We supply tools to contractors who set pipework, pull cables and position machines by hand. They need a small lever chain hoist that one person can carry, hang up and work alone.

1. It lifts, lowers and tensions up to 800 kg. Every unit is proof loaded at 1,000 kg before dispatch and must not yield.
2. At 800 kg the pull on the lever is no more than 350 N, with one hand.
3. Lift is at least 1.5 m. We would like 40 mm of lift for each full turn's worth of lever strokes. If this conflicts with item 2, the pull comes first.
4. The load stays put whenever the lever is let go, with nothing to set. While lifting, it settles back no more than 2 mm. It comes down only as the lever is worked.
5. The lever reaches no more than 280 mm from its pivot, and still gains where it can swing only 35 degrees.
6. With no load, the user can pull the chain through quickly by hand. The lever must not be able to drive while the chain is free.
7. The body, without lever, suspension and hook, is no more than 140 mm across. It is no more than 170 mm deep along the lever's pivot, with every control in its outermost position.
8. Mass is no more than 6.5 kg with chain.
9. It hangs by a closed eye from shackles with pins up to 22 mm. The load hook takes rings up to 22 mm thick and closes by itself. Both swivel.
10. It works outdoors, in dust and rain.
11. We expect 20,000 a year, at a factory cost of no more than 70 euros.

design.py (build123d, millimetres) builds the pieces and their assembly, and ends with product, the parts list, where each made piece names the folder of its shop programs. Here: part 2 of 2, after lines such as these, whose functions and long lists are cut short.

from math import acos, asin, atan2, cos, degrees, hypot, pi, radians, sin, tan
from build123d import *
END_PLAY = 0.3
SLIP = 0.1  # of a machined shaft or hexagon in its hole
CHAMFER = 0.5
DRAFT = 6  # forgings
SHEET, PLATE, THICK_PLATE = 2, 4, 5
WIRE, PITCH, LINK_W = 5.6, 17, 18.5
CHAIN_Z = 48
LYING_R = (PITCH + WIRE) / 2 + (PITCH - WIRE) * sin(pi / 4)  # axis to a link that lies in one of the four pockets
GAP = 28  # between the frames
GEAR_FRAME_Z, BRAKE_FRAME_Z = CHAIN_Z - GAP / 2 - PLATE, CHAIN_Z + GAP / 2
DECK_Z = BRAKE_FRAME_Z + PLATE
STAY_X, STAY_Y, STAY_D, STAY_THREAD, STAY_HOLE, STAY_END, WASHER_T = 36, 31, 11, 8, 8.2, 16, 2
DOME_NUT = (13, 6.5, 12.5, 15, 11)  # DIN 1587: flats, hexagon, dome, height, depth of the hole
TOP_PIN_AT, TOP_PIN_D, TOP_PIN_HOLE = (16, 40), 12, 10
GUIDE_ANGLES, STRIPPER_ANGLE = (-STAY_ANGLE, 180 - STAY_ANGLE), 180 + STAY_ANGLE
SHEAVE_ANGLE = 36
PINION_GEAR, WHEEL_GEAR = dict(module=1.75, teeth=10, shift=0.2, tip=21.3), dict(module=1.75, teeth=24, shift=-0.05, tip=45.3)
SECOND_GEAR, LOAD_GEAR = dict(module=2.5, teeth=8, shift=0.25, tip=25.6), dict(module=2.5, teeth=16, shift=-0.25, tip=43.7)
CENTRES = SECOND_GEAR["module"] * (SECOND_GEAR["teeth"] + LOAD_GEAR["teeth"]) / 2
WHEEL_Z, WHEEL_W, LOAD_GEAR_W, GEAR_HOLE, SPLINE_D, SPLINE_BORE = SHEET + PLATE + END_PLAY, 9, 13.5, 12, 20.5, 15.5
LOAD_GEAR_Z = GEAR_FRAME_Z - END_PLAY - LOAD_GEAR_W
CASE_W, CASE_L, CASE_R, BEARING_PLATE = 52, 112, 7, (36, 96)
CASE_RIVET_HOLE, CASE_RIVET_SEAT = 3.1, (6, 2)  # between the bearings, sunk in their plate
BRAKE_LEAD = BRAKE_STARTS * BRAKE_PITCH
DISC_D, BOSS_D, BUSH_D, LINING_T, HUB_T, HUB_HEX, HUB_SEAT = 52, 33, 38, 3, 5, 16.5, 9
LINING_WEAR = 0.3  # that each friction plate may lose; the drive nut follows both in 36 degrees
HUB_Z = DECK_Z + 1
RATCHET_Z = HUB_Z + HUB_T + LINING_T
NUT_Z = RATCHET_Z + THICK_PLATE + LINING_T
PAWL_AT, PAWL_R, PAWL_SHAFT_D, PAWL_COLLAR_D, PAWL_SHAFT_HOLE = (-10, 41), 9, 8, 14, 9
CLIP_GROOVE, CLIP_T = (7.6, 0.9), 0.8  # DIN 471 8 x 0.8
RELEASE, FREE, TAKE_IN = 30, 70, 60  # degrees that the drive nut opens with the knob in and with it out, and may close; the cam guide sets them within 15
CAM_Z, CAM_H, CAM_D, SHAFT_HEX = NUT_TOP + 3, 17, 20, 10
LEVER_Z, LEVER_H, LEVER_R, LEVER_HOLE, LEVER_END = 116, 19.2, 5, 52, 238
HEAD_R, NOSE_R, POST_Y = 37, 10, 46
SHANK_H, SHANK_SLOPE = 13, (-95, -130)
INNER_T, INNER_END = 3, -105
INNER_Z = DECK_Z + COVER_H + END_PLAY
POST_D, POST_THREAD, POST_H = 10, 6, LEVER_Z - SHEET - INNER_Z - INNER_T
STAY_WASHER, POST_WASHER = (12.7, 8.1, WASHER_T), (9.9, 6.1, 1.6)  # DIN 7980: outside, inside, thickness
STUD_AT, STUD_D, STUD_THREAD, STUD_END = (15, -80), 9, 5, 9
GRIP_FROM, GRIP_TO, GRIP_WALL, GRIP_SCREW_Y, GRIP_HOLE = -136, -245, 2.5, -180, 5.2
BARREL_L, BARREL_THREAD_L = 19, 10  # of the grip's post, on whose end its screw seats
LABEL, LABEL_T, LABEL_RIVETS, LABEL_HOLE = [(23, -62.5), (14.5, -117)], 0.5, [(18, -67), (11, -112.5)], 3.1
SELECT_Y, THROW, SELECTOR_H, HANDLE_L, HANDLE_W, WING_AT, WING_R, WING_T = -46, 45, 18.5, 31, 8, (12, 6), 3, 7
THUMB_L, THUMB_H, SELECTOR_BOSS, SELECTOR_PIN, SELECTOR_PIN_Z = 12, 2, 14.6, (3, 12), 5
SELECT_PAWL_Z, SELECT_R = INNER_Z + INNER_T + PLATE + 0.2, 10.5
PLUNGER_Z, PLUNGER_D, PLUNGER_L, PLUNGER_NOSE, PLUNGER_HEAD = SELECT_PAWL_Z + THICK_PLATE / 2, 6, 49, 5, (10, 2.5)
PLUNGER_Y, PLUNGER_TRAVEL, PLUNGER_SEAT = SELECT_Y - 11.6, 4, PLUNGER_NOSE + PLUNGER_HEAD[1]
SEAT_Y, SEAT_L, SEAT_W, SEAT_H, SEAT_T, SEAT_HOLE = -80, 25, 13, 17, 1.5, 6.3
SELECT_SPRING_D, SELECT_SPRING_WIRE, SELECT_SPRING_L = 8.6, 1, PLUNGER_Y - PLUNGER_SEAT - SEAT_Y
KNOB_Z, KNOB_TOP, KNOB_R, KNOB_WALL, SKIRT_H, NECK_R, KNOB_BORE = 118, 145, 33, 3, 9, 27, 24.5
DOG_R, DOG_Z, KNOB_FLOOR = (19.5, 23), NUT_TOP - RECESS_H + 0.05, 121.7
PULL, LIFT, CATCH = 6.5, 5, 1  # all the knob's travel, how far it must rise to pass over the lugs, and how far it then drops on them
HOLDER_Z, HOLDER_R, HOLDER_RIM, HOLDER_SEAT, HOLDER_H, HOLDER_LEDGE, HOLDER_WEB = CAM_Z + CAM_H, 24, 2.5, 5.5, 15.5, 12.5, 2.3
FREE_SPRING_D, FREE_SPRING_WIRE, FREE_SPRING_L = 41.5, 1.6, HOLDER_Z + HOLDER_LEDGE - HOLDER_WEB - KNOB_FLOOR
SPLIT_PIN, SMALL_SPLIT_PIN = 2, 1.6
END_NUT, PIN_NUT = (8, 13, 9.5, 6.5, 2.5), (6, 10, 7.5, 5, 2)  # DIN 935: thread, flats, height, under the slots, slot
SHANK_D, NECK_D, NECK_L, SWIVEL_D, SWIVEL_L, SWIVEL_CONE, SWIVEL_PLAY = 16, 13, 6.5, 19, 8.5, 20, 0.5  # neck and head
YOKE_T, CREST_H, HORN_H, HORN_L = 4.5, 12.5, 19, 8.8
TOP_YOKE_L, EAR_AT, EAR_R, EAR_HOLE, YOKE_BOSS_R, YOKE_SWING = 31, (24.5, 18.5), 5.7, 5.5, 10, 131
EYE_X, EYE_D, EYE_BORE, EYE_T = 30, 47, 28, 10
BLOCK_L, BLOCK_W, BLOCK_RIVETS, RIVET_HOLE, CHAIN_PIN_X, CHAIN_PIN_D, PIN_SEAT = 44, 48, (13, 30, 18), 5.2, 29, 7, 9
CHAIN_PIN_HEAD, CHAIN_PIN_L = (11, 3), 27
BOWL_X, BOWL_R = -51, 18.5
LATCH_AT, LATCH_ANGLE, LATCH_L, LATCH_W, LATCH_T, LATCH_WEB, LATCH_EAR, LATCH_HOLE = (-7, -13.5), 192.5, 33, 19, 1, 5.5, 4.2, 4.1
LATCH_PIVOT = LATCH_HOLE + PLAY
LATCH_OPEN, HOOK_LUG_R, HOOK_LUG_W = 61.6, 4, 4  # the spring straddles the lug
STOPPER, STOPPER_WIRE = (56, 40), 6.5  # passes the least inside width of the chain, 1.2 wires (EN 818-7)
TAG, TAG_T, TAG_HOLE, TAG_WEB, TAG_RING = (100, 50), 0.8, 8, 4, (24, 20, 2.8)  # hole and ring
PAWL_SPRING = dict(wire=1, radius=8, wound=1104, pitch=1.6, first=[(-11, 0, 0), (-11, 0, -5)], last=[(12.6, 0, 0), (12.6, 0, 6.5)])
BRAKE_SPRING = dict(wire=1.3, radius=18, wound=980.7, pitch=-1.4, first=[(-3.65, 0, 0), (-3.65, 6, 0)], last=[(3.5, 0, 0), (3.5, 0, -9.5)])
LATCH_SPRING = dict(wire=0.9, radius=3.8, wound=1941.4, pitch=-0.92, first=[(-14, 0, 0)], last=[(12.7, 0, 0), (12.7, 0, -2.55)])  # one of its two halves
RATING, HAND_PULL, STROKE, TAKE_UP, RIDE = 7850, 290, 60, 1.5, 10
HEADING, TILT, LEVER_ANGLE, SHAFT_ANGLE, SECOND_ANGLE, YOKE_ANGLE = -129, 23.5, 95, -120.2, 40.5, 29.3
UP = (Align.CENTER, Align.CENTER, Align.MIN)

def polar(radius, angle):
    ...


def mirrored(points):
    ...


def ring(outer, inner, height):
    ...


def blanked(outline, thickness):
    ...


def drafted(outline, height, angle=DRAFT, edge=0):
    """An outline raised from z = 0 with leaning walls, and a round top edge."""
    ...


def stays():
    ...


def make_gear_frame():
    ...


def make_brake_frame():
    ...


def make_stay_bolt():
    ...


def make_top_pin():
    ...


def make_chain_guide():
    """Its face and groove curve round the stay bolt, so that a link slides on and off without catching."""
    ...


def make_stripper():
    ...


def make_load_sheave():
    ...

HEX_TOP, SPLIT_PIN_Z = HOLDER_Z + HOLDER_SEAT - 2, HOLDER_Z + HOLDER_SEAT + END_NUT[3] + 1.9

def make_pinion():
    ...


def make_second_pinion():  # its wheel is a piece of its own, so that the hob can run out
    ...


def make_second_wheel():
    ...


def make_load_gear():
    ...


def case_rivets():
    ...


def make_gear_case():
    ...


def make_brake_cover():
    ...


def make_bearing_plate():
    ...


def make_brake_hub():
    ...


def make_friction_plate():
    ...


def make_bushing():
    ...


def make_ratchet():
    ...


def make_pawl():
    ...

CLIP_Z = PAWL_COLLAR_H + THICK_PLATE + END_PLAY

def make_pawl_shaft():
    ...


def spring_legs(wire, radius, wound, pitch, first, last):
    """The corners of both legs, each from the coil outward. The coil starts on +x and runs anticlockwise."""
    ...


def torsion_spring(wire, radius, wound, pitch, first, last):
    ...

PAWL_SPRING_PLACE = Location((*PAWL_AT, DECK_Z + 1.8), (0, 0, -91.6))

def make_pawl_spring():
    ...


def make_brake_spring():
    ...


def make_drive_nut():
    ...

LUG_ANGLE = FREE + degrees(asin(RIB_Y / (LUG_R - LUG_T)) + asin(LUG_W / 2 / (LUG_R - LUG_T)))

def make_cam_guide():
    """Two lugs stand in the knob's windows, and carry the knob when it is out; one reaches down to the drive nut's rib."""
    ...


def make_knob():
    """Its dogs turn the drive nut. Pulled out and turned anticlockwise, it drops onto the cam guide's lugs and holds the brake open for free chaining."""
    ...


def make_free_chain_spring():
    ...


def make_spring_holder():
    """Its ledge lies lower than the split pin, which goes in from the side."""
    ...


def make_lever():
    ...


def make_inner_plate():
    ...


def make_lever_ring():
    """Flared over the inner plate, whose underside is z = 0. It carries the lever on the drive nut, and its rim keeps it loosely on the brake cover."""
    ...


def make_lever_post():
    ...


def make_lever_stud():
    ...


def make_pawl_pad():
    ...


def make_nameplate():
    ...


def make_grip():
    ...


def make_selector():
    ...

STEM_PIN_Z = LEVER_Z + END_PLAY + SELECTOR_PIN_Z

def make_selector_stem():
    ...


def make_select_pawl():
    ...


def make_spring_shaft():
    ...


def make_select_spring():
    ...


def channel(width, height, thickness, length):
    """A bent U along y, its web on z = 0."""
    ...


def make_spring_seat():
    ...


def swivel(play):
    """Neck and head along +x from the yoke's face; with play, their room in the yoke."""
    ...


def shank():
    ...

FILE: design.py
def make_top_eye():
    inner, outer, lean = EYE_BORE / 2, EYE_D / 2, EYE_T / 2 * tan(radians(DRAFT))
    with BuildPart() as eye:
        with BuildSketch(Plane.XZ.shift_origin((-EYE_X, 0, 0))) as section:
            Polygon((inner, 0), (inner + lean, -EYE_T / 2), (outer - lean, -EYE_T / 2), (outer, 0), (outer - lean, EYE_T / 2), (inner + lean, EYE_T / 2), align=None)
            fillet([v for v in section.vertices() if abs(v.Y) > 1], 2.5)
        revolve(axis=Axis((-EYE_X, 0, 0), (0, 0, 1)))
        for x, wide, high in ((-2, 7.9, 7.9), (-5, 7.9, 7.3), (-8.5, 10, 5.8), (-13, 12.5, 3.5)):
            with BuildSketch(Plane.YZ.offset(x)):
                Ellipse(wide, high)
        loft()
        add(shank())
    return eye.part


def crest(start, end, width, top_width, height):
    """A forged ridge along x, with sloping flanks and round edges."""
    lean = height * tan(radians(DRAFT))
    with BuildPart() as part:
        with BuildSketch(Plane.YZ):
            Polygon(*mirrored([(width / 2, 0), (top_width / 2, height)]), align=None)
        extrude(amount=end)
        with BuildSketch(Plane.XZ):
            Polygon((start, 0), (end, 0), (end - lean, height), (start + lean, height), align=None)
        extrude(amount=width, both=True, mode=Mode.INTERSECT)
        fillet([e for e in part.edges() if e.center().Z > 0.1], 1.5)
    return part.part


TOP_SWIVEL = Location((TOP_YOKE_L, 0), (0, 0, 180))


def top_yoke_forging():
    (x, y), waist = EAR_AT, YOKE_BOSS_R - 1
    with BuildSketch() as flange:
        Polygon((0, -waist), (x - 5.5, -waist - 2), (x - 5, -y - EAR_R), (TOP_YOKE_L - 0.5, -y - EAR_R), (TOP_YOKE_L - 0.5, y + EAR_R), (x - 5, y + EAR_R), (x - 5.5, waist + 2), (0, waist), align=None)
        fillet([v for v in flange.vertices() if v.X > 1], EAR_R - 0.6)
        fillet([v for v in flange.vertices() if v.X < 1], 2)
    with BuildPart() as half:
        Cone(YOKE_BOSS_R, YOKE_BOSS_R - GAP / 2 * tan(radians(DRAFT)), GAP / 2 - 1, align=UP)
        fillet(half.edges().group_by(Axis.Z)[-1], 1.5)
        add(drafted(flange.sketch, YOKE_T, edge=1.5))
        add(crest(x - 9.5, TOP_YOKE_L, 26, 17, CREST_H))
        add(crest(0, x, 19, 13, CREST_H - 1))
        add(TOP_SWIVEL * swivel(SWIVEL_PLAY), mode=Mode.SUBTRACT)
    return half.part


TOP_YOKE_HOLES = [(0, 0, TOP_PIN_D), *((EAR_AT[0], side * EAR_AT[1], EAR_HOLE) for side in (1, -1))]
BLOCK_HOLES = [(CHAIN_PIN_X, 0, CHAIN_PIN_D), *((x, side * BLOCK_RIVETS[2], RIVET_HOLE) for x in BLOCK_RIVETS[:2] for side in (1, -1))]


def drilled(forging, holes):
    with BuildPart() as part:
        add(forging)
        for x, y, diameter in holes:
            with Locations((x, y)):
                Hole(diameter / 2)
    return part.part


def make_top_yoke():
    return drilled(top_yoke_forging(), TOP_YOKE_HOLES)


LAST_LINK_X = CHAIN_PIN_X + (PITCH - CHAIN_PIN_D) / 2


def bottom_yoke_pockets():
    with BuildPart() as pockets:
        with BuildSketch(Plane.XZ):  # for the second link, which stands
            with Locations((LAST_LINK_X + PITCH, 0)):
                SlotOverall(PITCH + 2 * WIRE + 1.5, LINK_W + 1.5)
        extrude(amount=WIRE, both=True)
        with BuildSketch(Plane.YZ):
            Trapezoid(WIRE + 3, LINK_W, 90 - DRAFT, align=(Align.CENTER, Align.MIN))
        extrude(amount=2 * BLOCK_L, mode=Mode.INTERSECT)
        with BuildSketch():  # for the last link
            with Locations((LAST_LINK_X + 5, 0)):
                SlotOverall(PITCH + 2 * WIRE + 12, LINK_W + 2)
        extrude(amount=WIRE / 2 + 0.5, taper=DRAFT)
        add(swivel(SWIVEL_PLAY))
    return pockets.part


def bottom_yoke_forging():
    with BuildSketch() as flange:
        side = [(0.5, 13), (8, BLOCK_W / 2), (BLOCK_L - 7, BLOCK_W / 2), (BLOCK_L - 0.5, 13)]
        Polygon(*((x, -y) for x, y in side), *reversed(side), align=None)
        fillet(flange.vertices(), 5)
    with BuildPart() as half:
        add(drafted(flange.sketch, YOKE_T, edge=1.5))
        add(crest(0, 21, 29, 15, CREST_H))
        add(crest(10, BLOCK_L - 0.2, 28, 21, PIN_SEAT))
        add(crest(BLOCK_L - HORN_L, BLOCK_L, 24, 11, HORN_H))  # lands on the frames, and guards the chain pin
        add(bottom_yoke_pockets(), mode=Mode.SUBTRACT)
    return half.part


def make_bottom_yoke():
    return drilled(bottom_yoke_forging(), BLOCK_HOLES)


PIN_SHANK_L, PIN_HOLE_Z = 2 * PIN_SEAT - 2, 2 * PIN_SEAT + PIN_NUT[3] + 1.5


def make_chain_pin():
    with BuildPart() as pin:
        with Locations((0, 0, -CHAIN_PIN_HEAD[1])):
            Cylinder(CHAIN_PIN_HEAD[0] / 2, CHAIN_PIN_HEAD[1], align=UP)
        Cylinder((CHAIN_PIN_D - SLIP) / 2, PIN_SHANK_L, align=UP)
        Cylinder(PIN_NUT[0] / 2, CHAIN_PIN_L, align=UP)
        chamfer(pin.edges().group_by(Axis.Z)[-1], CHAMFER)
        with Locations(Location((0, 0, PIN_HOLE_Z), (90, 0, 0))):
            Hole(SMALL_SPLIT_PIN / 2)
    return pin.part


# Sections of the hook from shank to tip: inner edge, outer edge, thickness at the inner edge and at the back
HOOK_ROWS = [((-2, -7.5), (-2, 7.5), 14, 14), ((-9, -7.3), (-7, 8.5), 14.5, 14.5), ((-18, -3.5), (-12, 14), 15.5, 14), ((-28, 4.5), (-19, 24.5), 16, 13),
             *((polar(BOWL_R, a) + (BOWL_X, 0), polar(r, a) + (BOWL_X, 0), t, t - 4)
               for a, r, t in ((55, 41, 16), (85, 40.5, 16), (115, 40, 16), (145, 39.5, 16), (178, 38.5, 15.5), (210, 37, 15), (240, 34.5, 14))),
             ((-49, -20.5), (-55, -33.5), 12, 9), ((-39.5, -25), (-44.5, -35.5), 10, 8), ((-32.5, -31.5), (-37, -38.5), 7, 6.5), ((-29, -37.5), (-31.5, -40), 3, 3)]


def hook_forging():
    with BuildPart() as hook:
        for inner, outer, thick, thin in HOOK_ROWS:
            across, lean = Vector(outer) - Vector(inner), tan(radians(DRAFT))
            side = [(thick / 2 * lean, thick / 2), (across.length - thin / 2 * lean, thin / 2)]
            with BuildSketch(Plane(inner, x_dir=across, z_dir=across.cross(Vector(0, 0, 1)))) as section:
                Polygon((0, 0), *((x, -y) for x, y in side), (across.length, 0), *reversed(side), align=None)
                for x, y in side:
                    fillet([v for v in section.vertices() if abs(v.X - x) < 0.001], 0.85 * y)
        with BuildLine():
            Spline(*((Vector(inner) + outer) / 2 for inner, outer, *_ in HOOK_ROWS))
        sweep(multisection=True)
        add(shank())
        for side in (HOOK_LUG_W / 2, -HOOK_LUG_W / 2):
            with BuildSketch():  # lug for the latch
                with Locations((LATCH_AT[0] - 0.5, LATCH_AT[1] + 4)):
                    SlotCenterToCenter(8, 2 * HOOK_LUG_R, rotation=97)
            extrude(amount=side, taper=DRAFT)
    return hook.part


def make_hook():
    return drilled(hook_forging(), [(*LATCH_AT, LATCH_HOLE)])


LATCH_CORNER = LATCH_EAR - 0.2
LATCH_SIDE = [(-LATCH_EAR, LATCH_WEB), (-LATCH_EAR, -LATCH_EAR), (LATCH_EAR - 1, -LATCH_EAR), (9, 1), (LATCH_L, LATCH_WEB - 3.5), (LATCH_L, LATCH_WEB)]


def make_latch():
    with BuildPart() as latch:
        add(Location((0, LATCH_WEB, 0)) * Rot(90, 0, 0) * Rot(0, 0, 90) * channel(LATCH_W, 2 * LATCH_WEB, LATCH_T, 3 * LATCH_L))
        with BuildSketch() as side:
            Polygon(*LATCH_SIDE, align=None)
            fillet([v for v in side.vertices() if v.Y < 1.5], LATCH_CORNER)
        extrude(amount=LATCH_W, both=True, mode=Mode.INTERSECT)
        Hole(LATCH_PIVOT / 2)
    return latch.part


LATCH_COIL_Z = -LATCH_SPRING["pitch"] * LATCH_SPRING["wound"] / 360 - LATCH_SPRING["last"][-1][2]


def make_latch_spring():
    """A coil on each side of the hook's lug; the bridge between them bears on the hook, and both ends on the latch."""
    with BuildPart() as spring:
        add(Pos(0, 0, LATCH_COIL_Z) * torsion_spring(**LATCH_SPRING))
        mirror(about=Plane.XY)
    return spring.part


# ---- Chain, stopper link and tag

def chain_link(length=PITCH + 2 * WIRE, width=LINK_W, wire=WIRE):
    with BuildSketch() as oval:
        SlotOverall(length - wire, width - wire)
    path = oval.wire()
    with BuildPart() as link:
        with BuildSketch(Plane(path @ 0, z_dir=path % 0)):
            Circle(wire / 2)
        sweep(path=path)
    return link.part


def make_stopper_link():
    """One of two halves, which are butt welded in the chain's last link. The ring lies across the frames, and lands on both."""
    with BuildPart() as half:
        add(chain_link(*STOPPER, STOPPER_WIRE))
        split(bisect_by=Plane.YZ)
    return half.part


def make_tag():
    with BuildSketch() as sketch:
        RectangleRounded(*TAG, 3, align=(Align.MIN, Align.CENTER))
        with Locations((TAG_WEB + TAG_HOLE / 2, 0)):
            Circle(TAG_HOLE / 2, mode=Mode.SUBTRACT)
    return blanked(sketch.sketch, TAG_T)


def next_link(link, heading, roll=None):
    """The plane of the link that hangs in this one and points along heading; it twists a little toward roll."""
    bend, middle = heading - link.x_dir, (heading + link.x_dir).normalized()
    up = (link.z_dir - middle * link.z_dir.dot(middle)).normalized()
    start = link.origin + link.x_dir * PITCH / 2 + (bend - up * 2 * bend.dot(up)) * WIRE / 2 - middle * 0.03
    normal = link.y_dir - heading * link.y_dir.dot(heading)
    if roll is not None:
        level = Vector(0, 0, 1).cross(heading)
        twist = (roll - level.get_signed_angle(normal, heading) + 90) % 180 - 90
        normal = normal.rotate(Axis((0, 0, 0), heading), max(-7, min(7, twist)))
    return Plane(start + heading * PITCH / 2, x_dir=heading, z_dir=normal)

def strand(side, route, flat_end):
    """The links from the top pocket round one side of the sheave and on along the route."""
    ahead = lambda angle: (BODY * Pos(polar(1, SHEAVE_ANGLE + side * angle))).position - BODY.position
    links = [Plane((BODY * Pos(polar(LYING_R, SHEAVE_ANGLE) + (0, 0, CHAIN_Z))).position, x_dir=ahead(90), z_dir=ahead(0))]
    for angle in (135, 180):
        links.append(next_link(links[-1], ahead(angle)))
    path = Spline(links[-1].origin, *route)
    points = [path @ (i / path.length) for i in range(int(path.length))]
    while True:
        end = links[-1].origin + links[-1].x_dir * PITCH / 2
        points = points[min(range(min(30, len(points))), key=lambda i: (points[i] - end).length):]
        if len(points) <= PITCH + 1:
            return links
        roll = 90 * len(links) + (45 if len(points) > flat_end else 0)
        links.append(next_link(links[-1], (points[PITCH] - end).normalized(), roll if len(links) > 3 else None))


def make_load_chain(links):
    link = chain_link().solid()
    return Part([Location(plane) * link for plane in links])


# ---- Standard parts

def hexagon(flats, height):
    with BuildPart() as part:
        with BuildSketch():
            RegularPolygon(flats / 2, 6, major_radius=False)
        extrude(amount=height)
        Cone(0.48 * flats + 1.73 * height, 0.48 * flats, height, align=UP, mode=Mode.INTERSECT)
    return part.part


def make_nut(thread, flats, height, collar=0, flange=0):
    with BuildPart() as nut:
        add(hexagon(flats, height))
        if collar:
            Cylinder(flats / 2 - 0.25, collar, align=UP)
        if flange:
            Cylinder(flange / 2, 1, align=UP)
        Hole(thread / 2)
    return nut.part


def make_dome_nut(flats, hexagon_h, dome_d, height, depth):
    with BuildPart() as nut:
        add(hexagon(flats, hexagon_h))
        Cylinder(dome_d / 2, height - dome_d / 2, align=UP)
        with Locations((0, 0, height - dome_d / 2)):
            Sphere(dome_d / 2)
        Cylinder(STAY_THREAD / 2, depth, align=UP, mode=Mode.SUBTRACT)
    return nut.part


def make_slotted_nut(thread, flats, height, solid, slot):
    with BuildPart() as nut:
        add(make_nut(thread, flats, height))
        with Locations((0, 0, solid)):
            with PolarLocations(0, 3, 30):
                Box(2 * flats, slot, height, align=UP, mode=Mode.SUBTRACT)
    return nut.part


def make_split_pin(d, thread, flats):
    """Along z through a slotted nut, with its eye in the slot above and its legs bent apart below."""
    with BuildPart() as pin:
        with Locations((0, 0, -flats / 2 - d / 2)):
            Cylinder(0.44 * d, (flats + thread) / 2 + d, align=UP)
        with Locations(Location((0, 0, thread / 2 + d), (0, 90, 0))):
            Torus(0.65 * d, 0.25 * d)
        with Locations((0, 0, -flats / 2 - 0.3 * d)):
            Box(2.5 * d, 0.7 * d, 0.45 * d)
    return pin.part


def make_spring_pin(d, length):
    with BuildPart() as pin:
        add(Pos(0, 0, -length / 2) * ring(d, 0.6 * d, length))
        Box(d, 0.12 * d, length, align=(Align.MIN, Align.CENTER, Align.CENTER), mode=Mode.SUBTRACT)
    return pin.part


def make_spring_washer(outer, inner, thickness):
    with BuildPart() as washer:
        add(ring(outer, inner, thickness))
        with Locations(Location((outer / 2, 0, thickness / 2), (30, 0, 0))):
            Box(inner, 0.4, 3 * thickness, mode=Mode.SUBTRACT)
    return washer.part


def make_circlip():
    with BuildSketch() as sketch:
        with Locations((0, 0.3)):
            Circle(5)
        with Locations((0, -5)):
            RectangleRounded(6.6, 4, 1)
        Circle(CLIP_GROOVE[0] / 2, mode=Mode.SUBTRACT)
        Rectangle(1.8, 8, align=(Align.CENTER, Align.MAX), mode=Mode.SUBTRACT)
        with Locations((-2.1, -5.5), (2.1, -5.5)):
            Circle(0.6, mode=Mode.SUBTRACT)
    return blanked(sketch.sketch, CLIP_T)


def round_head(diameter, height):
    with BuildPart() as head:
        with BuildSketch(Plane.XZ):
            with BuildLine():
                Polyline((0, height), (0, 0), (diameter / 2, 0))
                TangentArc((0, height), (diameter / 2, 0), tangent=(1, 0))
            make_face()
        revolve(axis=Axis.Z)
    return head.part


def make_screw(thread, length, head):
    with BuildPart() as screw:
        add(head)
        Cylinder(thread / 2, length, align=(Align.CENTER, Align.CENTER, Align.MAX))
    return screw.part


def socket_head(head, flats):
    with BuildPart() as part:
        add(head)
        with BuildSketch(Plane.XY.offset(head.bounding_box().max.Z)):
            RegularPolygon(flats / 2, 6, major_radius=False)
        extrude(amount=-0.6 * flats, mode=Mode.SUBTRACT)
    return part.part


def make_rivet(d, grip):
    with BuildPart() as rivet:
        add(make_screw(d, grip, round_head(1.75 * d, 0.6 * d)))
        add(Location((0, 0, -grip), (180, 0, 0)) * round_head(1.75 * d, 0.6 * d))
    return rivet.part


def make_binding_post():
    with BuildPart() as post:
        add(make_screw(5, BARREL_L, round_head(9, 2.2)))
        with Locations((0, 0, -BARREL_L)):
            Cylinder(2, BARREL_THREAD_L, align=UP, mode=Mode.SUBTRACT)
    return post.part


# ---- Places

REST = CASE_R + (CASE_W / 2 - CASE_R) * sin(radians(TILT)) - CASE_R * cos(radians(TILT))
BODY = Pos(0, 0, REST) * Rot(0, 0, HEADING) * Rot(0, TILT, 0)
FLIP = Rot(180, 0, 0)


def at(z, angle=0, frame=BODY):
    return frame * Location((0, 0, z), (0, 0, angle))


def point(frame, x=0, y=0, z=0):
    return tuple((frame * Pos(x, y, z)).position)


def way(frame, x=0, y=0, z=0):
    return tuple((frame * Pos(x, y, z)).position - frame.position)


LEVER = at(0, LEVER_ANGLE)
SELECT = LEVER * Location((0, SELECT_Y, 0), (0, 0, -THROW))
PLUNGER = LEVER * Location((0, PLUNGER_Y, PLUNGER_Z), (90, 0, 0))
GRIP = at(LEVER_Z - SHANK_H / 2, frame=LEVER)
SHAFT = at(0, SHAFT_ANGLE, LEVER)
TOP_YOKE = BODY * Location((*TOP_PIN_AT, CHAIN_Z), (0, 0, YOKE_ANGLE))
EYE = TOP_YOKE * TOP_SWIVEL
BRAKE_SPRING_PLACE = at(CAM_Z + 4.5, LUG_ANGLE, LEVER)
SIDES = (at(0), at(0, 180))
SECOND_GEARS = [BODY * Location((0, y, WHEEL_Z), (0, 0, SECOND_ANGLE)) for y in (CENTRES, -CENTRES)]

LOW = 7.7  # a link that leans at 45 degrees
COIL = Vector(-268, 20)
COIL_TURNS = [*((r, 12) for r in (47, 46, 47, 48, 49, 46, 38, 32, 28, 27, 29, 30)), (31, 12), (36, 22),
              *((r, 31) for r in (38, 39, 41, 40)), (42, 33), (44, 32), (36, 38), (12, 38)]  # radius and height, every 45 degrees
TAG_PLACE, TAG_LIFT = Location((-264.7, 19.1, 0), (0, 0, 138)), 2.4
LOAD_ROUTE = [*(point(BODY, *p) for p in ((-30, 7, CHAIN_Z), (-46, 2, CHAIN_Z), (-60, 4, 41), (-68, 10, 23), (-71, 19, 2))), (74, 44, 15), (100, 49, 8),
              *((x, y, LOW) for x, y in ((132, 57), (198, 76), (268, 101), (335, 130))),
              *((x, y, LOW + 1.5) for x, y in ((374, 147), (400, 162), (410, 181), (401, 199), (379, 204))), (334, 202, LOW), (262, 194, LOW), (174, 186, LOW),
              (112, 186, 13), (78, 192, 21.4), (45, 191, 20.7), (19, 184.7, 18.3), (-1, 178.7, 16.4)]
SLACK_ROUTE = [*(point(BODY, *p) for p in ((1, -29, CHAIN_Z), (0, -44, CHAIN_Z), (8, -59, CHAIN_Z), (22, -71, 43))),
               (-97, 13, 19), (-124, 5, 8.5), (-153, -3, LOW), (-185, -11, LOW), (-218, -19, LOW), (-248, -27, 9),
               *(COIL + polar(r, -105 - 45 * i) + (0, 0, z) for i, (r, z) in enumerate(COIL_TURNS))]
STOPPER_WAY, STOPPER_SLACK = polar(cos(radians(31)), -117.6) - (0, 0, sin(radians(31))), Location((-0.15, 0.3, -1.8), (-8, 0, 0))


def lay_chain():
    return strand(1, LOAD_ROUTE, 150), strand(-1, SLACK_ROUTE, 0)


if __name__ == "__main__":
    load_links, slack_links = lay_chain()
    HOOK = Location(load_links[-1]) * Rot(0, 180, 0) * Pos(-LAST_LINK_X, 0)
    LATCH = HOOK * Location(LATCH_AT, (0, 0, LATCH_ANGLE))
    LATCH_SPRING_PLACE = at(0, 91, LATCH)
    PIN = HOOK * Pos(CHAIN_PIN_X, 0, -PIN_SEAT)
    END = Location(next_link(slack_links[-1], STOPPER_WAY)) * STOPPER_SLACK * Pos((STOPPER[0] - 2 * STOPPER_WIRE - PITCH) / 2, 0)
    stay, guide, dome_nut, washer, nut = make_stay_bolt(), make_chain_guide(), make_dome_nut(*DOME_NUT), make_spring_washer(*STAY_WASHER), make_nut(8, 13, 6.8)
    second_pinion, second_wheel, lining = make_second_pinion(), make_second_wheel(), make_friction_plate()
    pawl, pawl_shaft, pawl_spring, circlip = make_pawl(), make_pawl_shaft(), make_pawl_spring(), make_circlip()
    stud, flange_nut, label_rivet = make_lever_stud(), make_nut(5, 8, 5, flange=11.8), make_rivet(3, SHEET + LABEL_T)
    top_yoke, bottom_yoke, yoke_rivet = make_top_yoke(), make_bottom_yoke(), make_rivet(5, 2 * YOKE_T)
    yoke_screw, lock_nut = make_screw(5, 16, socket_head(Cylinder(4.25, 5, align=UP), 4)), make_nut(5, 8, 4.7, collar=6.2)
    stopper_half, case_rivet = make_stopper_link(), make_rivet(3, SHEET + PLATE - CASE_RIVET_SEAT[1])
    stay_places = [BODY * place for place in stays().locations]
    assembly = Compound(children=[
        at(BRAKE_FRAME_Z) * make_brake_frame(),  # Brake frame-1
        at(GEAR_FRAME_Z) * make_gear_frame(),  # Gear frame-1
        *[at(CHAIN_Z, frame=place) * stay for place in stay_places],  # Stay bolt
        *[at(CHAIN_Z, angle) * guide for angle in GUIDE_ANGLES],  # Chain guide
        at(CHAIN_Z, STRIPPER_ANGLE) * Rot(90, 0, 0) * Pos(0, 0, -PLATE / 2) * make_stripper(),  # Stripper-1
        at(CHAIN_Z, SHEAVE_ANGLE) * make_load_sheave(),  # Load sheave-1
        at(LOAD_GEAR_Z, SHEAVE_ANGLE) * make_load_gear(),  # Load gear-1
        SHAFT * make_pinion(),  # Pinion-1
        *[place * second_pinion for place in SECOND_GEARS],  # Second pinion
        *[place * second_wheel for place in SECOND_GEARS],  # Second wheel
        at(GEAR_FRAME_Z) * FLIP * make_gear_case(),  # Gear case-1
        at(SHEET) * make_bearing_plate(),  # Bearing plate-1
        *[BODY * place * FLIP * case_rivet for place in case_rivets().locations],  # Case rivet
        at(DECK_Z) * make_brake_cover(),  # Brake cover-1
        *[at(DECK_Z + SHEET, frame=place) * washer for place in stay_places],  # Spring washer
        *[at(GEAR_FRAME_Z - SHEET, frame=place) * FLIP * washer for place in stay_places],  # Spring washer
        *[at(DECK_Z + SHEET + WASHER_T, frame=place) * dome_nut for place in stay_places],  # Dome nut
        *[at(GEAR_FRAME_Z - SHEET - WASHER_T, frame=place) * FLIP * nut for place in stay_places],  # Case nut
        at(HUB_Z, frame=SHAFT) * make_brake_hub(),  # Brake hub-1
        *[at(z) * lining for z in (HUB_Z + HUB_T, NUT_Z - LINING_T)],  # Friction plate
        at(RATCHET_Z + LINING_WEAR) * make_bushing(),  # Bushing-1
        at(RATCHET_Z) * make_ratchet(),  # Ratchet-1
        *[side * Pos(*PAWL_AT, DECK_Z) * pawl_shaft for side in SIDES],  # Pawl shaft
        *[side * Pos(*PAWL_AT, RATCHET_Z) * pawl for side in SIDES],  # Pawl
        *[side * PAWL_SPRING_PLACE * pawl_spring for side in SIDES],  # Pawl spring
        *[side * Pos(*PAWL_AT, DECK_Z + CLIP_Z) * Rot(0, 0, 90) * circlip for side in SIDES],  # Circlip
        at(NUT_Z, LEVER_ANGLE) * make_drive_nut(),  # Drive nut-1
        at(CAM_Z, LUG_ANGLE, LEVER) * make_cam_guide(),  # Cam guide-1
        BRAKE_SPRING_PLACE * make_brake_spring(),  # Brake spring-1
        at(KNOB_Z, LEVER_ANGLE) * make_knob(),  # Knob-1
        at(KNOB_FLOOR) * make_free_chain_spring(),  # Free chain spring-1
        at(HOLDER_Z, frame=SHAFT) * make_spring_holder(),  # Spring holder-1
        at(HOLDER_Z + HOLDER_SEAT, 90, SHAFT) * make_slotted_nut(*END_NUT),  # Slotted nut-1
        at(SPLIT_PIN_Z, -90, SHAFT) * Rot(90, 0, 0) * make_split_pin(SPLIT_PIN, *END_NUT[:2]),  # Split pin-1
        at(INNER_Z) * make_lever_ring(),  # Lever ring-1
        at(INNER_Z, frame=LEVER) * make_inner_plate(),  # Inner plate-1
        at(LEVER_Z, frame=LEVER) * make_lever(),  # Lever-1
        LEVER * Pos(0, POST_Y, INNER_Z + INNER_T) * make_lever_post(),  # Lever post-1
        LEVER * Pos(0, POST_Y, LEVER_Z) * make_spring_washer(*POST_WASHER),  # Lever washer-1
        LEVER * Pos(0, POST_Y, LEVER_Z + POST_WASHER[2]) * make_screw(POST_THREAD, 12, hexagon(10, 4)),  # Lever screw-1
        *[LEVER * Pos(*p, INNER_Z + INNER_T) * stud for p in mirrored([STUD_AT])],  # Lever stud
        *[LEVER * Pos(*p, INNER_Z) * FLIP * flange_nut for p in mirrored([STUD_AT])],  # Flange nut
        at(INNER_Z + INNER_T, frame=SELECT) * make_pawl_pad(),  # Pawl pad-1
        SELECT * make_selector_stem(),  # Selector stem-1
        at(LEVER_Z + END_PLAY, frame=SELECT) * make_selector(),  # Selector-1
        at(STEM_PIN_Z, frame=SELECT) * Rot(0, 90, 0) * make_spring_pin(*SELECTOR_PIN),  # Selector pin-1
        at(SELECT_PAWL_Z, frame=SELECT) * make_select_pawl(),  # Select pawl-1
        PLUNGER * make_spring_shaft(),  # Spring shaft-1
        at(PLUNGER_SEAT, frame=PLUNGER) * make_select_spring(),  # Select spring-1
        LEVER * Pos(0, SEAT_Y - SEAT_L / 2, LEVER_Z - SHEET) * FLIP * Rot(0, 0, 90) * make_spring_seat(),  # Spring seat-1
        at(LEVER_Z, frame=LEVER) * make_nameplate(),  # Nameplate-1
        *[LEVER * Pos(*p, LEVER_Z + LABEL_T) * label_rivet for p in mirrored(LABEL_RIVETS)],  # Nameplate rivet
        GRIP * make_grip(),  # Grip-1
        GRIP * Pos(0, GRIP_SCREW_Y, BARREL_L / 2) * make_binding_post(),  # Grip post-1
        GRIP * Pos(0, GRIP_SCREW_Y, -BARREL_L / 2) * FLIP * make_screw(4, 6, socket_head(round_head(7.6, 2.2), 2.5)),  # Grip screw-1
        TOP_YOKE * make_top_pin(),  # Top pin-1
        *[TOP_YOKE * side * top_yoke for side in (Pos(), FLIP)],  # Top yoke
        *[TOP_YOKE * Pos(x, y, -YOKE_T) * FLIP * yoke_screw for x, y, _ in TOP_YOKE_HOLES[1:]],  # Yoke screw
        *[TOP_YOKE * Pos(x, y, YOKE_T) * lock_nut for x, y, _ in TOP_YOKE_HOLES[1:]],  # Lock nut
        EYE * make_top_eye(),  # Top eye-1
        make_load_chain(load_links + slack_links[1:]),  # Load chain-1
        *[HOOK * side * bottom_yoke for side in (Pos(), FLIP)],  # Bottom yoke
        *[HOOK * Pos(x, y, YOKE_T) * yoke_rivet for x, y, _ in BLOCK_HOLES[1:]],  # Yoke rivet
        PIN * make_chain_pin(),  # Chain pin-1
        at(2 * PIN_SEAT, frame=PIN) * make_slotted_nut(*PIN_NUT),  # Chain pin nut-1
        at(PIN_HOLE_Z, frame=PIN) * Rot(90, 0, 0) * make_split_pin(SMALL_SPLIT_PIN, *PIN_NUT[:2]),  # Small split pin-1
        HOOK * make_hook(),  # Hook-1
        LATCH * make_latch(),  # Latch-1
        at(LATCH_W / 2, frame=LATCH) * make_rivet(4, LATCH_W),  # Latch rivet-1
        LATCH_SPRING_PLACE * make_latch_spring(),  # Latch spring-1
        *[at(0, angle, END) * stopper_half for angle in (180, 0)],  # Stopper link
        TAG_PLACE * Pos(0, 0, TAG_RING[0] / 2) * Rot(90, 0, 0) * Pos(0, 0, -TAG_RING[2] / 2) * ring(*TAG_RING),  # Tag ring-1
        TAG_PLACE * Location((-TAG_WEB / 2, 0, TAG_LIFT), (0, 1, 0)) * make_tag(),  # Tag-1
    ])

    YELLOW, BLACK, BRIGHT = "#f5a800 paint", "blackened steel", "zinc steel"
    ALLOY, CASE, CARBON, DRAWN = "alloy steel 42CrMo4", "case-hardening steel 16MnCr5", "steel C45", "steel DC01"

    made = {
        "Brake frame": (CASE, YELLOW), "Gear frame": (CASE, YELLOW), "Stay bolt": ("bolt steel 23MnB4", BRIGHT), "Chain guide": (ALLOY, BLACK),
        "Stripper": (CASE, BLACK), "Load sheave": (CASE, BLACK), "Load gear": (CASE, BLACK), "Pinion": (CASE, BLACK), "Second pinion": (CASE, BLACK),
        "Second wheel": (CASE, BLACK), "Gear case": (DRAWN, YELLOW), "Bearing plate": (CASE, BLACK), "Brake cover": (DRAWN, YELLOW),
        "Brake hub": (ALLOY, BLACK), "Friction plate": ("bakelite", "dark grey plastic"), "Bushing": ("sintered bronze", "bronze"), "Ratchet": (CASE, BLACK),
        "Pawl shaft": ("bolt steel 23MnB4", BRIGHT), "Pawl": (CASE, BLACK), "Pawl spring": ("spring steel", BLACK), "Drive nut": (ALLOY, BLACK),
        "Cam guide": ("sintered steel", BLACK), "Brake spring": ("spring steel", BLACK), "Knob": ("aluminium A380", YELLOW),
        "Free chain spring": ("spring steel", BLACK), "Spring holder": ("aluminium A380", YELLOW),
        "Lever ring": ("mild steel S235", BRIGHT), "Inner plate": ("structural steel S355", YELLOW), "Lever": (DRAWN, YELLOW), "Lever post": ("cold-heading steel C10C", YELLOW),
        "Lever stud": ("cold-heading steel C10C", YELLOW), "Pawl pad": ("structural steel S355", YELLOW), "Selector stem": ("bolt steel 23MnB4", YELLOW),
        "Selector": (CARBON, YELLOW), "Select pawl": (CASE, BLACK), "Spring shaft": ("cold-heading steel C10C", BLACK), "Select spring": ("spring steel", BLACK),
        "Spring seat": (DRAWN, YELLOW), "Nameplate": ("aluminium 1050-H14", "#8e4034 paint"), "Grip": ("rubber NBR", "#22272c rubber"),
        "Top pin": (ALLOY, BLACK), "Top yoke": (ALLOY, YELLOW), "Top eye": (ALLOY, "nickel"), "Bottom yoke": (ALLOY, YELLOW), "Chain pin": (ALLOY, BLACK),
        "Hook": (ALLOY, YELLOW), "Latch": (DRAWN, YELLOW), "Latch spring": ("stainless spring steel 301", "stainless steel"),
        "Stopper link": ("bolt steel 23MnB4", BRIGHT), "Tag": ("PP", "#24282c plastic"),
    }
    pieces = {name: {"folder": name.lower().replace(" ", "_"), "material": material, "finish": finish} for name, (material, finish) in made.items()}

    def thread(male, d, pitch, start, end):
        return {"male": male, "d": d, "pitch": pitch, "from": [0, 0, start], "to": [0, 0, end]}

    for name in ("Pawl shaft", "Lever ring"):
        pieces[name]["set"] = True
    pieces |= {
        "Case nut": {"bought": "ISO4032 M8"}, "Lever screw": {"bought": "ISO4017 M6x12", "finish": BRIGHT},
        "Yoke screw": {"bought": "ISO4762 M5x16", "finish": BRIGHT}, "Lock nut": {"bought": "ISO7040 M5", "finish": BRIGHT},
        "Nameplate rivet": {"bought": "RIVET 3x2.5", "finish": "chrome"}, "Yoke rivet": {"bought": "RIVET 5x9", "finish": YELLOW}, "Latch rivet": {"bought": "RIVET 4x19", "finish": YELLOW},
        "Case rivet": {"bought": "RIVET 3x4", "finish": YELLOW},
        "Selector pin": {"bought": "slotted spring pin ISO 8752 3 x 12, heavy duty, 6.32 kN", "material": "spring steel", "finish": BLACK, "flexible": True},
        "Dome nut": {"bought": "domed cap nut M8, 15 high, DIN 1587", "material": "steel", "finish": "chrome", "threads": [thread(False, 8, 1.25, 0, 9)]},
        "Spring washer": {"bought": "spring lock washer M8, DIN 7980, square section, 8.1 x 12.7 x 2", "material": "spring steel", "finish": BRIGHT},
        "Lever washer": {"bought": "spring lock washer M6, DIN 7980, square section, 6.1 x 9.9 x 1.6", "material": "spring steel", "finish": BRIGHT},
        "Circlip": {"bought": "shaft circlip DIN 471 8 x 0.8, groove 7.6 x 0.9", "material": "spring steel", "finish": BLACK, "flexible": True},
        "Flange nut": {"bought": "serrated flange nut M5, class 8, zinc plated, DIN 6923", "material": "steel", "finish": BRIGHT, "threads": [thread(False, 5, 0.8, 0, 5)]},
        "Slotted nut": {"bought": "slotted nut DIN 935 M8", "material": "steel", "finish": BLACK, "threads": [thread(False, 8, 1.25, 0, END_NUT[3])]},
        "Chain pin nut": {"bought": "slotted nut DIN 935 M6", "material": "steel", "finish": BLACK, "threads": [thread(False, 6, 1, 0, PIN_NUT[3])]},
        "Split pin": {"bought": "opened split pin ISO1234 2 x 12", "material": "mild steel", "finish": BRIGHT, "flexible": True},
        "Small split pin": {"bought": "opened split pin ISO1234 1.6 x 12", "material": "mild steel", "finish": BRIGHT, "flexible": True},
        "Grip post": {"bought": "Chicago screw post M4, barrel 5 x 19, round head", "material": "steel", "finish": "chrome", "threads": [thread(False, 4, 0.7, -BARREL_L, BARREL_THREAD_L - BARREL_L)]},
        "Grip screw": {"bought": "button head screw M4 x 6 with a locking patch, ISO 7380", "material": "steel", "finish": BRIGHT, "threads": [thread(True, 4, 0.7, 0, -6)]},
        "Tag ring": {"bought": "split key ring 24, inside 20, wire 2 x 1.4", "material": "spring steel", "finish": "nickel"},
        "Load chain": {"bought": "calibrated hoist chain 5.6 x 17, grade 100, nickel plated", "material": ALLOY, "finish": "nickel"},
    }

    def copies(name, count):
        return [f"{name}-{i + 1}" for i in range(count)]

    def hinge(name, on, moves, frame, axis=(0, 0, 1), **more):
        return {"name": name, "type": "hinge", "on": on, "moves": moves, "at": point(frame), "axis": way(frame, *axis), **more}

    def put(names, frame, *direction, travel=60):
        return {"put": names if isinstance(names, list) else [names], "from": way(frame, *direction), "travel": travel}

    def down(names, travel=90):
        return put(names, BODY, 0, 0, 1, travel=travel)

    def up(names, travel=90):
        return put(names, BODY, 0, 0, -1, travel=travel)

    def turn(frame, angle):
        return {"at": point(frame), "axis": way(frame, z=1), "angle": angle}

    def spring_ends(copy, place, sizes, first, last):
        tips = [point(place, *leg[-1]) for leg in spring_legs(**sizes)]
        return {"copy": copy, "from": [first, tips[0]], "to": [last, tips[1]]}

    def move(seconds, **joints):
        return {"move": joints, "seconds": seconds}

    def lift(pinion):
        """Back over the drive nut's teeth, then a working stroke."""
        return [move(0.05, lever=0), move(0.1, lever=TAKE_UP, selector=RIDE), move(0.35, lever=STROKE), move(0.05, selector=0),
                move(0.05, lever=STROKE - TAKE_UP), move(0.7, lever=-TAKE_UP, pinion=pinion)]

    passing = LIFT + 0.1 - BRAKE_LEAD * RELEASE / 360  # the knob on the drive nut, as it goes over the lugs
    caught = LIFT - CATCH - BRAKE_LEAD * FREE / 360
    product = {
        "name": "Lever chain hoist, 0.8 t",
        "yearly": 20000,
        "pieces": pieces,
        "bodies": {
            "frame": ["Brake frame-1"],
            "pinion": ["Pinion-1", "Brake hub-1", "Friction plate-1", "Bushing-1", "Cam guide-1", "Spring holder-1", "Slotted nut-1", "Split pin-1", "Brake spring-1", "Free chain spring-1"],
            "ratchet": ["Ratchet-1", "Friction plate-2"],
            "drive nut": ["Drive nut-1"],
            "knob": ["Knob-1"],
            **{f"second gear {i}": [f"Second pinion-{i}", f"Second wheel-{i}"] for i in (1, 2)},
            "sheave": ["Load sheave-1", "Load gear-1"],
            **{f"pawl {i}": [f"Pawl-{i}"] for i in (1, 2)},
            "lever": ["Lever-1", "Inner plate-1", "Lever ring-1", "Lever post-1", "Lever washer-1", "Lever screw-1", *copies("Lever stud", 2), *copies("Flange nut", 2), "Pawl pad-1", "Spring seat-1",
                      "Select spring-1", "Nameplate-1", *copies("Nameplate rivet", 4), "Grip-1", "Grip post-1", "Grip screw-1"],
            "selector": ["Selector-1", "Selector stem-1", "Selector pin-1", "Select pawl-1"],
            "spring shaft": ["Spring shaft-1"],
            "top yoke": [*copies("Top yoke", 2), *copies("Yoke screw", 2), *copies("Lock nut", 2)],
            "eye": ["Top eye-1"],
            "hook": ["Hook-1", "Latch rivet-1", "Latch spring-1"],
            "latch": ["Latch-1"],
        },
        "joins": [
            ["Spring seat-1", "Lever-1", "weld"],  # spot welds
            ["Lever post-1", "Inner plate-1", "weld"], ["Pawl pad-1", "Inner plate-1", "weld"], *([stud, "Lever-1", "weld"] for stud in copies("Lever stud", 2)),  # projection welds
            *([shaft, "Brake frame-1", "stake"] for shaft in copies("Pawl shaft", 2)), ["Lever ring-1", "Inner plate-1", "stake"],
            *([bolt, "Brake frame-1", "press"] for bolt in copies("Stay bolt", 4)),  # knurled
            ["Selector pin-1", "Selector stem-1", "press"], ["Selector pin-1", "Selector-1", "press"],
            [*copies("Stopper link", 2), "weld"],  # butt welds
            ["Tag ring-1", "Stopper link-2", "linked"], ["Tag-1", "Tag ring-1", "linked"], ["Stopper link-1", "Load chain-1", "linked"],
        ],
        "joints": [
            # lever, pinion and brake turn on their own in neutral; at up or down the select pawl ties the drive nut to the lever one way
            hinge("lever", "frame", "lever", at(INNER_Z), after={"selector": THROW}, holds_by="hand", lifted=True),
            hinge("pinion", "frame", "pinion", at(CHAIN_Z), after={"selector": THROW}),
            hinge("brake", "pinion", "drive nut", at(NUT_Z), type="screw", pitch=BRAKE_LEAD, range=[0, FREE], after={"selector": THROW, "knob": passing}),  # with the knob in, it opens by RELEASE
            hinge("knob", "drive nut", "knob", at(KNOB_Z), type="slide", range=[0, PULL], after={"selector": THROW}),
            hinge("ratchet", "pinion", "ratchet", at(RATCHET_Z), holds_by=["Ratchet-1", "Pawl-1"]),  # both pawls hold it, and it slips only while the brake is loose
            *(hinge(f"second gear {i + 1}", "frame", f"second gear {i + 1}", place) for i, place in enumerate(SECOND_GEARS)),
            hinge("sheave", "frame", "sheave", at(CHAIN_Z)),
            *(hinge(f"pawl {i + 1}", "frame", f"pawl {i + 1}", side * Pos(*PAWL_AT, RATCHET_Z), range=[0, 14]) for i, side in enumerate(SIDES)),
            hinge("selector", "lever", "selector", at(LEVER_Z, frame=SELECT), range=[0, 2 * THROW], holds_by=["Spring shaft-1", "Select pawl-1"]),
            hinge("spring shaft", "lever", "spring shaft", PLUNGER, type="slide", range=[0, PLUNGER_TRAVEL]),
            hinge("top yoke", "frame", "top yoke", TOP_YOKE, range=[0, YOKE_SWING], holds_by="load", lifted=True),
            hinge("eye", "top yoke", "eye", EYE, (1, 0, 0), slack=True),
            hinge("hook", "frame", "hook", HOOK, (1, 0, 0), lifted=True, slack=True),  # it swivels in the bottom yoke, which lifts 1.7 m on the chain
            hinge("latch", "hook", "latch", LATCH, (0, 0, -1), range=[0, LATCH_OPEN]),  # its rivet is set to a stop, so that the cheeks stay free
        ],
        "stops": [
            {"joint": "brake", "at": 0, "between": ["Drive nut-1", "Friction plate-2"]}, {"joint": "brake", "at": FREE, "between": ["Drive nut-1", "Cam guide-1"]},
            {"joint": "knob", "at": 0, "between": ["Knob-1", "Drive nut-1"]}, {"joint": "knob", "at": PULL, "between": ["Knob-1", "Spring holder-1"]},
            *({"joint": "selector", "at": end, "between": ["Select pawl-1", "Drive nut-1"]} for end in (0, 2 * THROW)),
            *({"joint": "latch", "at": end, "between": ["Latch-1", "Hook-1"]} for end in (0, LATCH_OPEN)),
        ],
        "couples": [
            *({"follows": f"second gear {i}", "drive": "pinion", "ratio": -PINION_GEAR["teeth"] / WHEEL_GEAR["teeth"], "between": [f"Second wheel-{i}", "Pinion-1"]} for i in (1, 2)),
            # the other second pinion drives the load gear too, and the sheave draws 136 mm of chain a turn
            {"follows": "sheave", "drive": "second gear 1", "ratio": -SECOND_GEAR["teeth"] / LOAD_GEAR["teeth"], "between": ["Load gear-1", "Second pinion-1"]},
        ],
        "followers": [
            *({"joint": f"pawl {i}", "between": [f"Pawl-{i}", "Ratchet-1"], "toward": -1} for i in (1, 2)),
            {"joint": "spring shaft", "between": ["Spring shaft-1", "Select pawl-1"], "toward": -1},
        ],
        "springs": [
            *(spring_ends(f"Pawl spring-{i + 1}", side * PAWL_SPRING_PLACE, PAWL_SPRING, "frame", f"pawl {i + 1}") for i, side in enumerate(SIDES)),
            spring_ends("Brake spring-1", BRAKE_SPRING_PLACE, BRAKE_SPRING, "pinion", "drive nut"),
            spring_ends("Latch spring-1", at(LATCH_COIL_Z, frame=LATCH_SPRING_PLACE), LATCH_SPRING, "latch", "hook"),
            {"copy": "Free chain spring-1", "from": ["knob", point(BODY, z=KNOB_FLOOR)], "to": ["pinion", point(BODY, z=KNOB_FLOOR + FREE_SPRING_L)]},
            {"copy": "Select spring-1", "from": ["spring shaft", point(PLUNGER, z=PLUNGER_SEAT)], "to": ["lever", point(PLUNGER, z=PLUNGER_SEAT + SELECT_SPRING_L)]},
        ],
        "order": [  # inner plate and lever go to be coated after their welds, before the rest of their groups is fitted
            {"group": "suspension", "steps": [{"put": ["Top yoke-2"]}, down("Top eye-1"), down("Top yoke-1"), up(copies("Yoke screw", 2)), down(copies("Lock nut", 2)), down("Top pin-1")]},
            {"group": "case", "steps": [{"put": ["Gear case-1"]}, down("Bearing plate-1"), up(copies("Case rivet", 2))]},
            {"group": "cover", "steps": [{"put": ["Inner plate-1"]}, down(["Lever post-1", "Pawl pad-1"]), up("Brake cover-1"), up("Lever ring-1")]},
            {"group": "handle", "steps": [
                {"put": ["Lever-1"]}, up([*copies("Lever stud", 2), "Spring seat-1"]), down("Nameplate-1"), down(copies("Nameplate rivet", 4)),
                put("Select spring-1", LEVER, 0, 0, -1), {"put": ["Spring shaft-1"], "path": [way(LEVER, 0, 43, 0), way(LEVER, 0, 0, -40)]},
                up("Selector stem-1"), up("Select pawl-1"), put("Grip-1", LEVER, 0, -1, 0, travel=120), down("Grip post-1"), up("Grip screw-1")]},
            {"group": "hook block", "steps": [
                {"put": ["Hook-1"]}, put("Latch spring-1", HOOK, 0, -1, 0), put("Latch-1", HOOK, 2, -1, 0, travel=80), put("Latch rivet-1", HOOK, 0, 0, 1),
                put("Bottom yoke-1", HOOK, 0, 0, 1), put("Bottom yoke-2", HOOK, 0, 0, -1), put(copies("Yoke rivet", 4), HOOK, 0, 0, 1)]},
            {"group": "sheave", "steps": [{"put": ["Load sheave-1"]}, put("Stripper-1", at(0, STRIPPER_ANGLE), 1, 0, 0)]},
            {"put": ["Brake frame-1"]}, down(copies("Pawl shaft", 2)), up(copies("Stay bolt", 4)), up("@sheave"), up(copies("Chain guide", 2)),
            up("@suspension"), up("Gear frame-1"), up("Load gear-1"), up("Pinion-1", 150), up(copies("Second pinion", 2)), up(copies("Second wheel", 2)), up("@case"),
            up(copies("Spring washer", 8)[4:]), up(copies("Case nut", 4)),
            down(copies("Pawl spring", 2)), down("Brake hub-1"), down("Friction plate-1"), down("Bushing-1"), down("Ratchet-1"), down(copies("Pawl", 2)), down(copies("Circlip", 2)),
            down("Friction plate-2"), down("@cover"), down(copies("Spring washer", 2)), down(copies("Dome nut", 2)),
            *({"put": [f"{name}-{i}"], "path": [way(BODY, z=rise), way(BODY, y=side)]} for name, rise in (("Spring washer", 11), ("Dome nut", 8.2)) for i, side in ((3, -60), (4, 60))),
            {**down("Drive nut-1", 60), "lead": BRAKE_LEAD, "at": point(BODY)},
            down("@handle"), down("Lever washer-1"), down("Lever screw-1"), up(copies("Flange nut", 2), 20),
            down("Cam guide-1"), down("Brake spring-1"), down("Knob-1"), down("Free chain spring-1"), down("Spring holder-1"), down("Slotted nut-1"), {"put": ["Split pin-1"], "in_place": "opened"},
            {**down("Selector-1"), "turn": turn(SELECT, THROW)}, put("Selector pin-1", SELECT, 1, 0, 0),
            # the stopper link is welded into the chain before both are hardened, and the other end is reeved through the body
            put("Stopper link-1", Pos(), 0, 0, 1), put("Stopper link-2", END, 0, 0, 1), {"put": ["Load chain-1"], "in_place": "threaded"},
            put("@hook block", HOOK, -1, 0, 0), put("Chain pin-1", PIN, 0, 0, -1), put("Chain pin nut-1", PIN, 0, 0, 1),
            {"put": ["Small split pin-1"], "in_place": "opened"}, put("Tag-1", TAG_PLACE, 1, 0, 0, travel=150),
            {"put": ["Tag ring-1"], "in_place": "opened"},
        ],
        "show": [
            *lift(-STROKE), *lift(-2 * STROKE), move(0.1, lever=0), move(0.5, selector=2 * THROW),
            move(0.1, lever=TAKE_UP), move(0.1, lever=2 * TAKE_UP, brake=TAKE_UP),
            move(0.8, lever=STROKE + TAKE_UP, pinion=-STROKE - TAKE_UP, ratchet=TAKE_UP - STROKE), move(0.1, brake=0, pinion=-STROKE, ratchet=-STROKE),
            move(0.1, lever=STROKE), move(0.3, selector=THROW), move(0.2, knob=passing), move(0.3, brake=FREE), move(0.1, knob=caught),
            move(1, lever=0, pinion=360, ratchet=-2 * STROKE - 360, latch=LATCH_OPEN), move(0.1, knob=passing), move(0.2, brake=0), move(0.1, knob=0), move(0.3, selector=0, latch=0),
        ],
        "stands": False,
        "mounted": ["Top eye-1"],
        "carries": [{"on": ["Hook-1"], "newtons": RATING, "way": way(HOOK, -1)}],
        "spec": {
            "grams": 5900,
            "loads": [{"on": "Hook-1", "newtons": RATING, "way": way(HOOK, -1), "at": point(HOOK, BOWL_X - BOWL_R)}, {"joint": "lever", "newtons": HAND_PULL},
                      {"joint": "sheave", "newton_metres": RATING * 8 * PITCH / (2000 * pi)}],
        },
    }
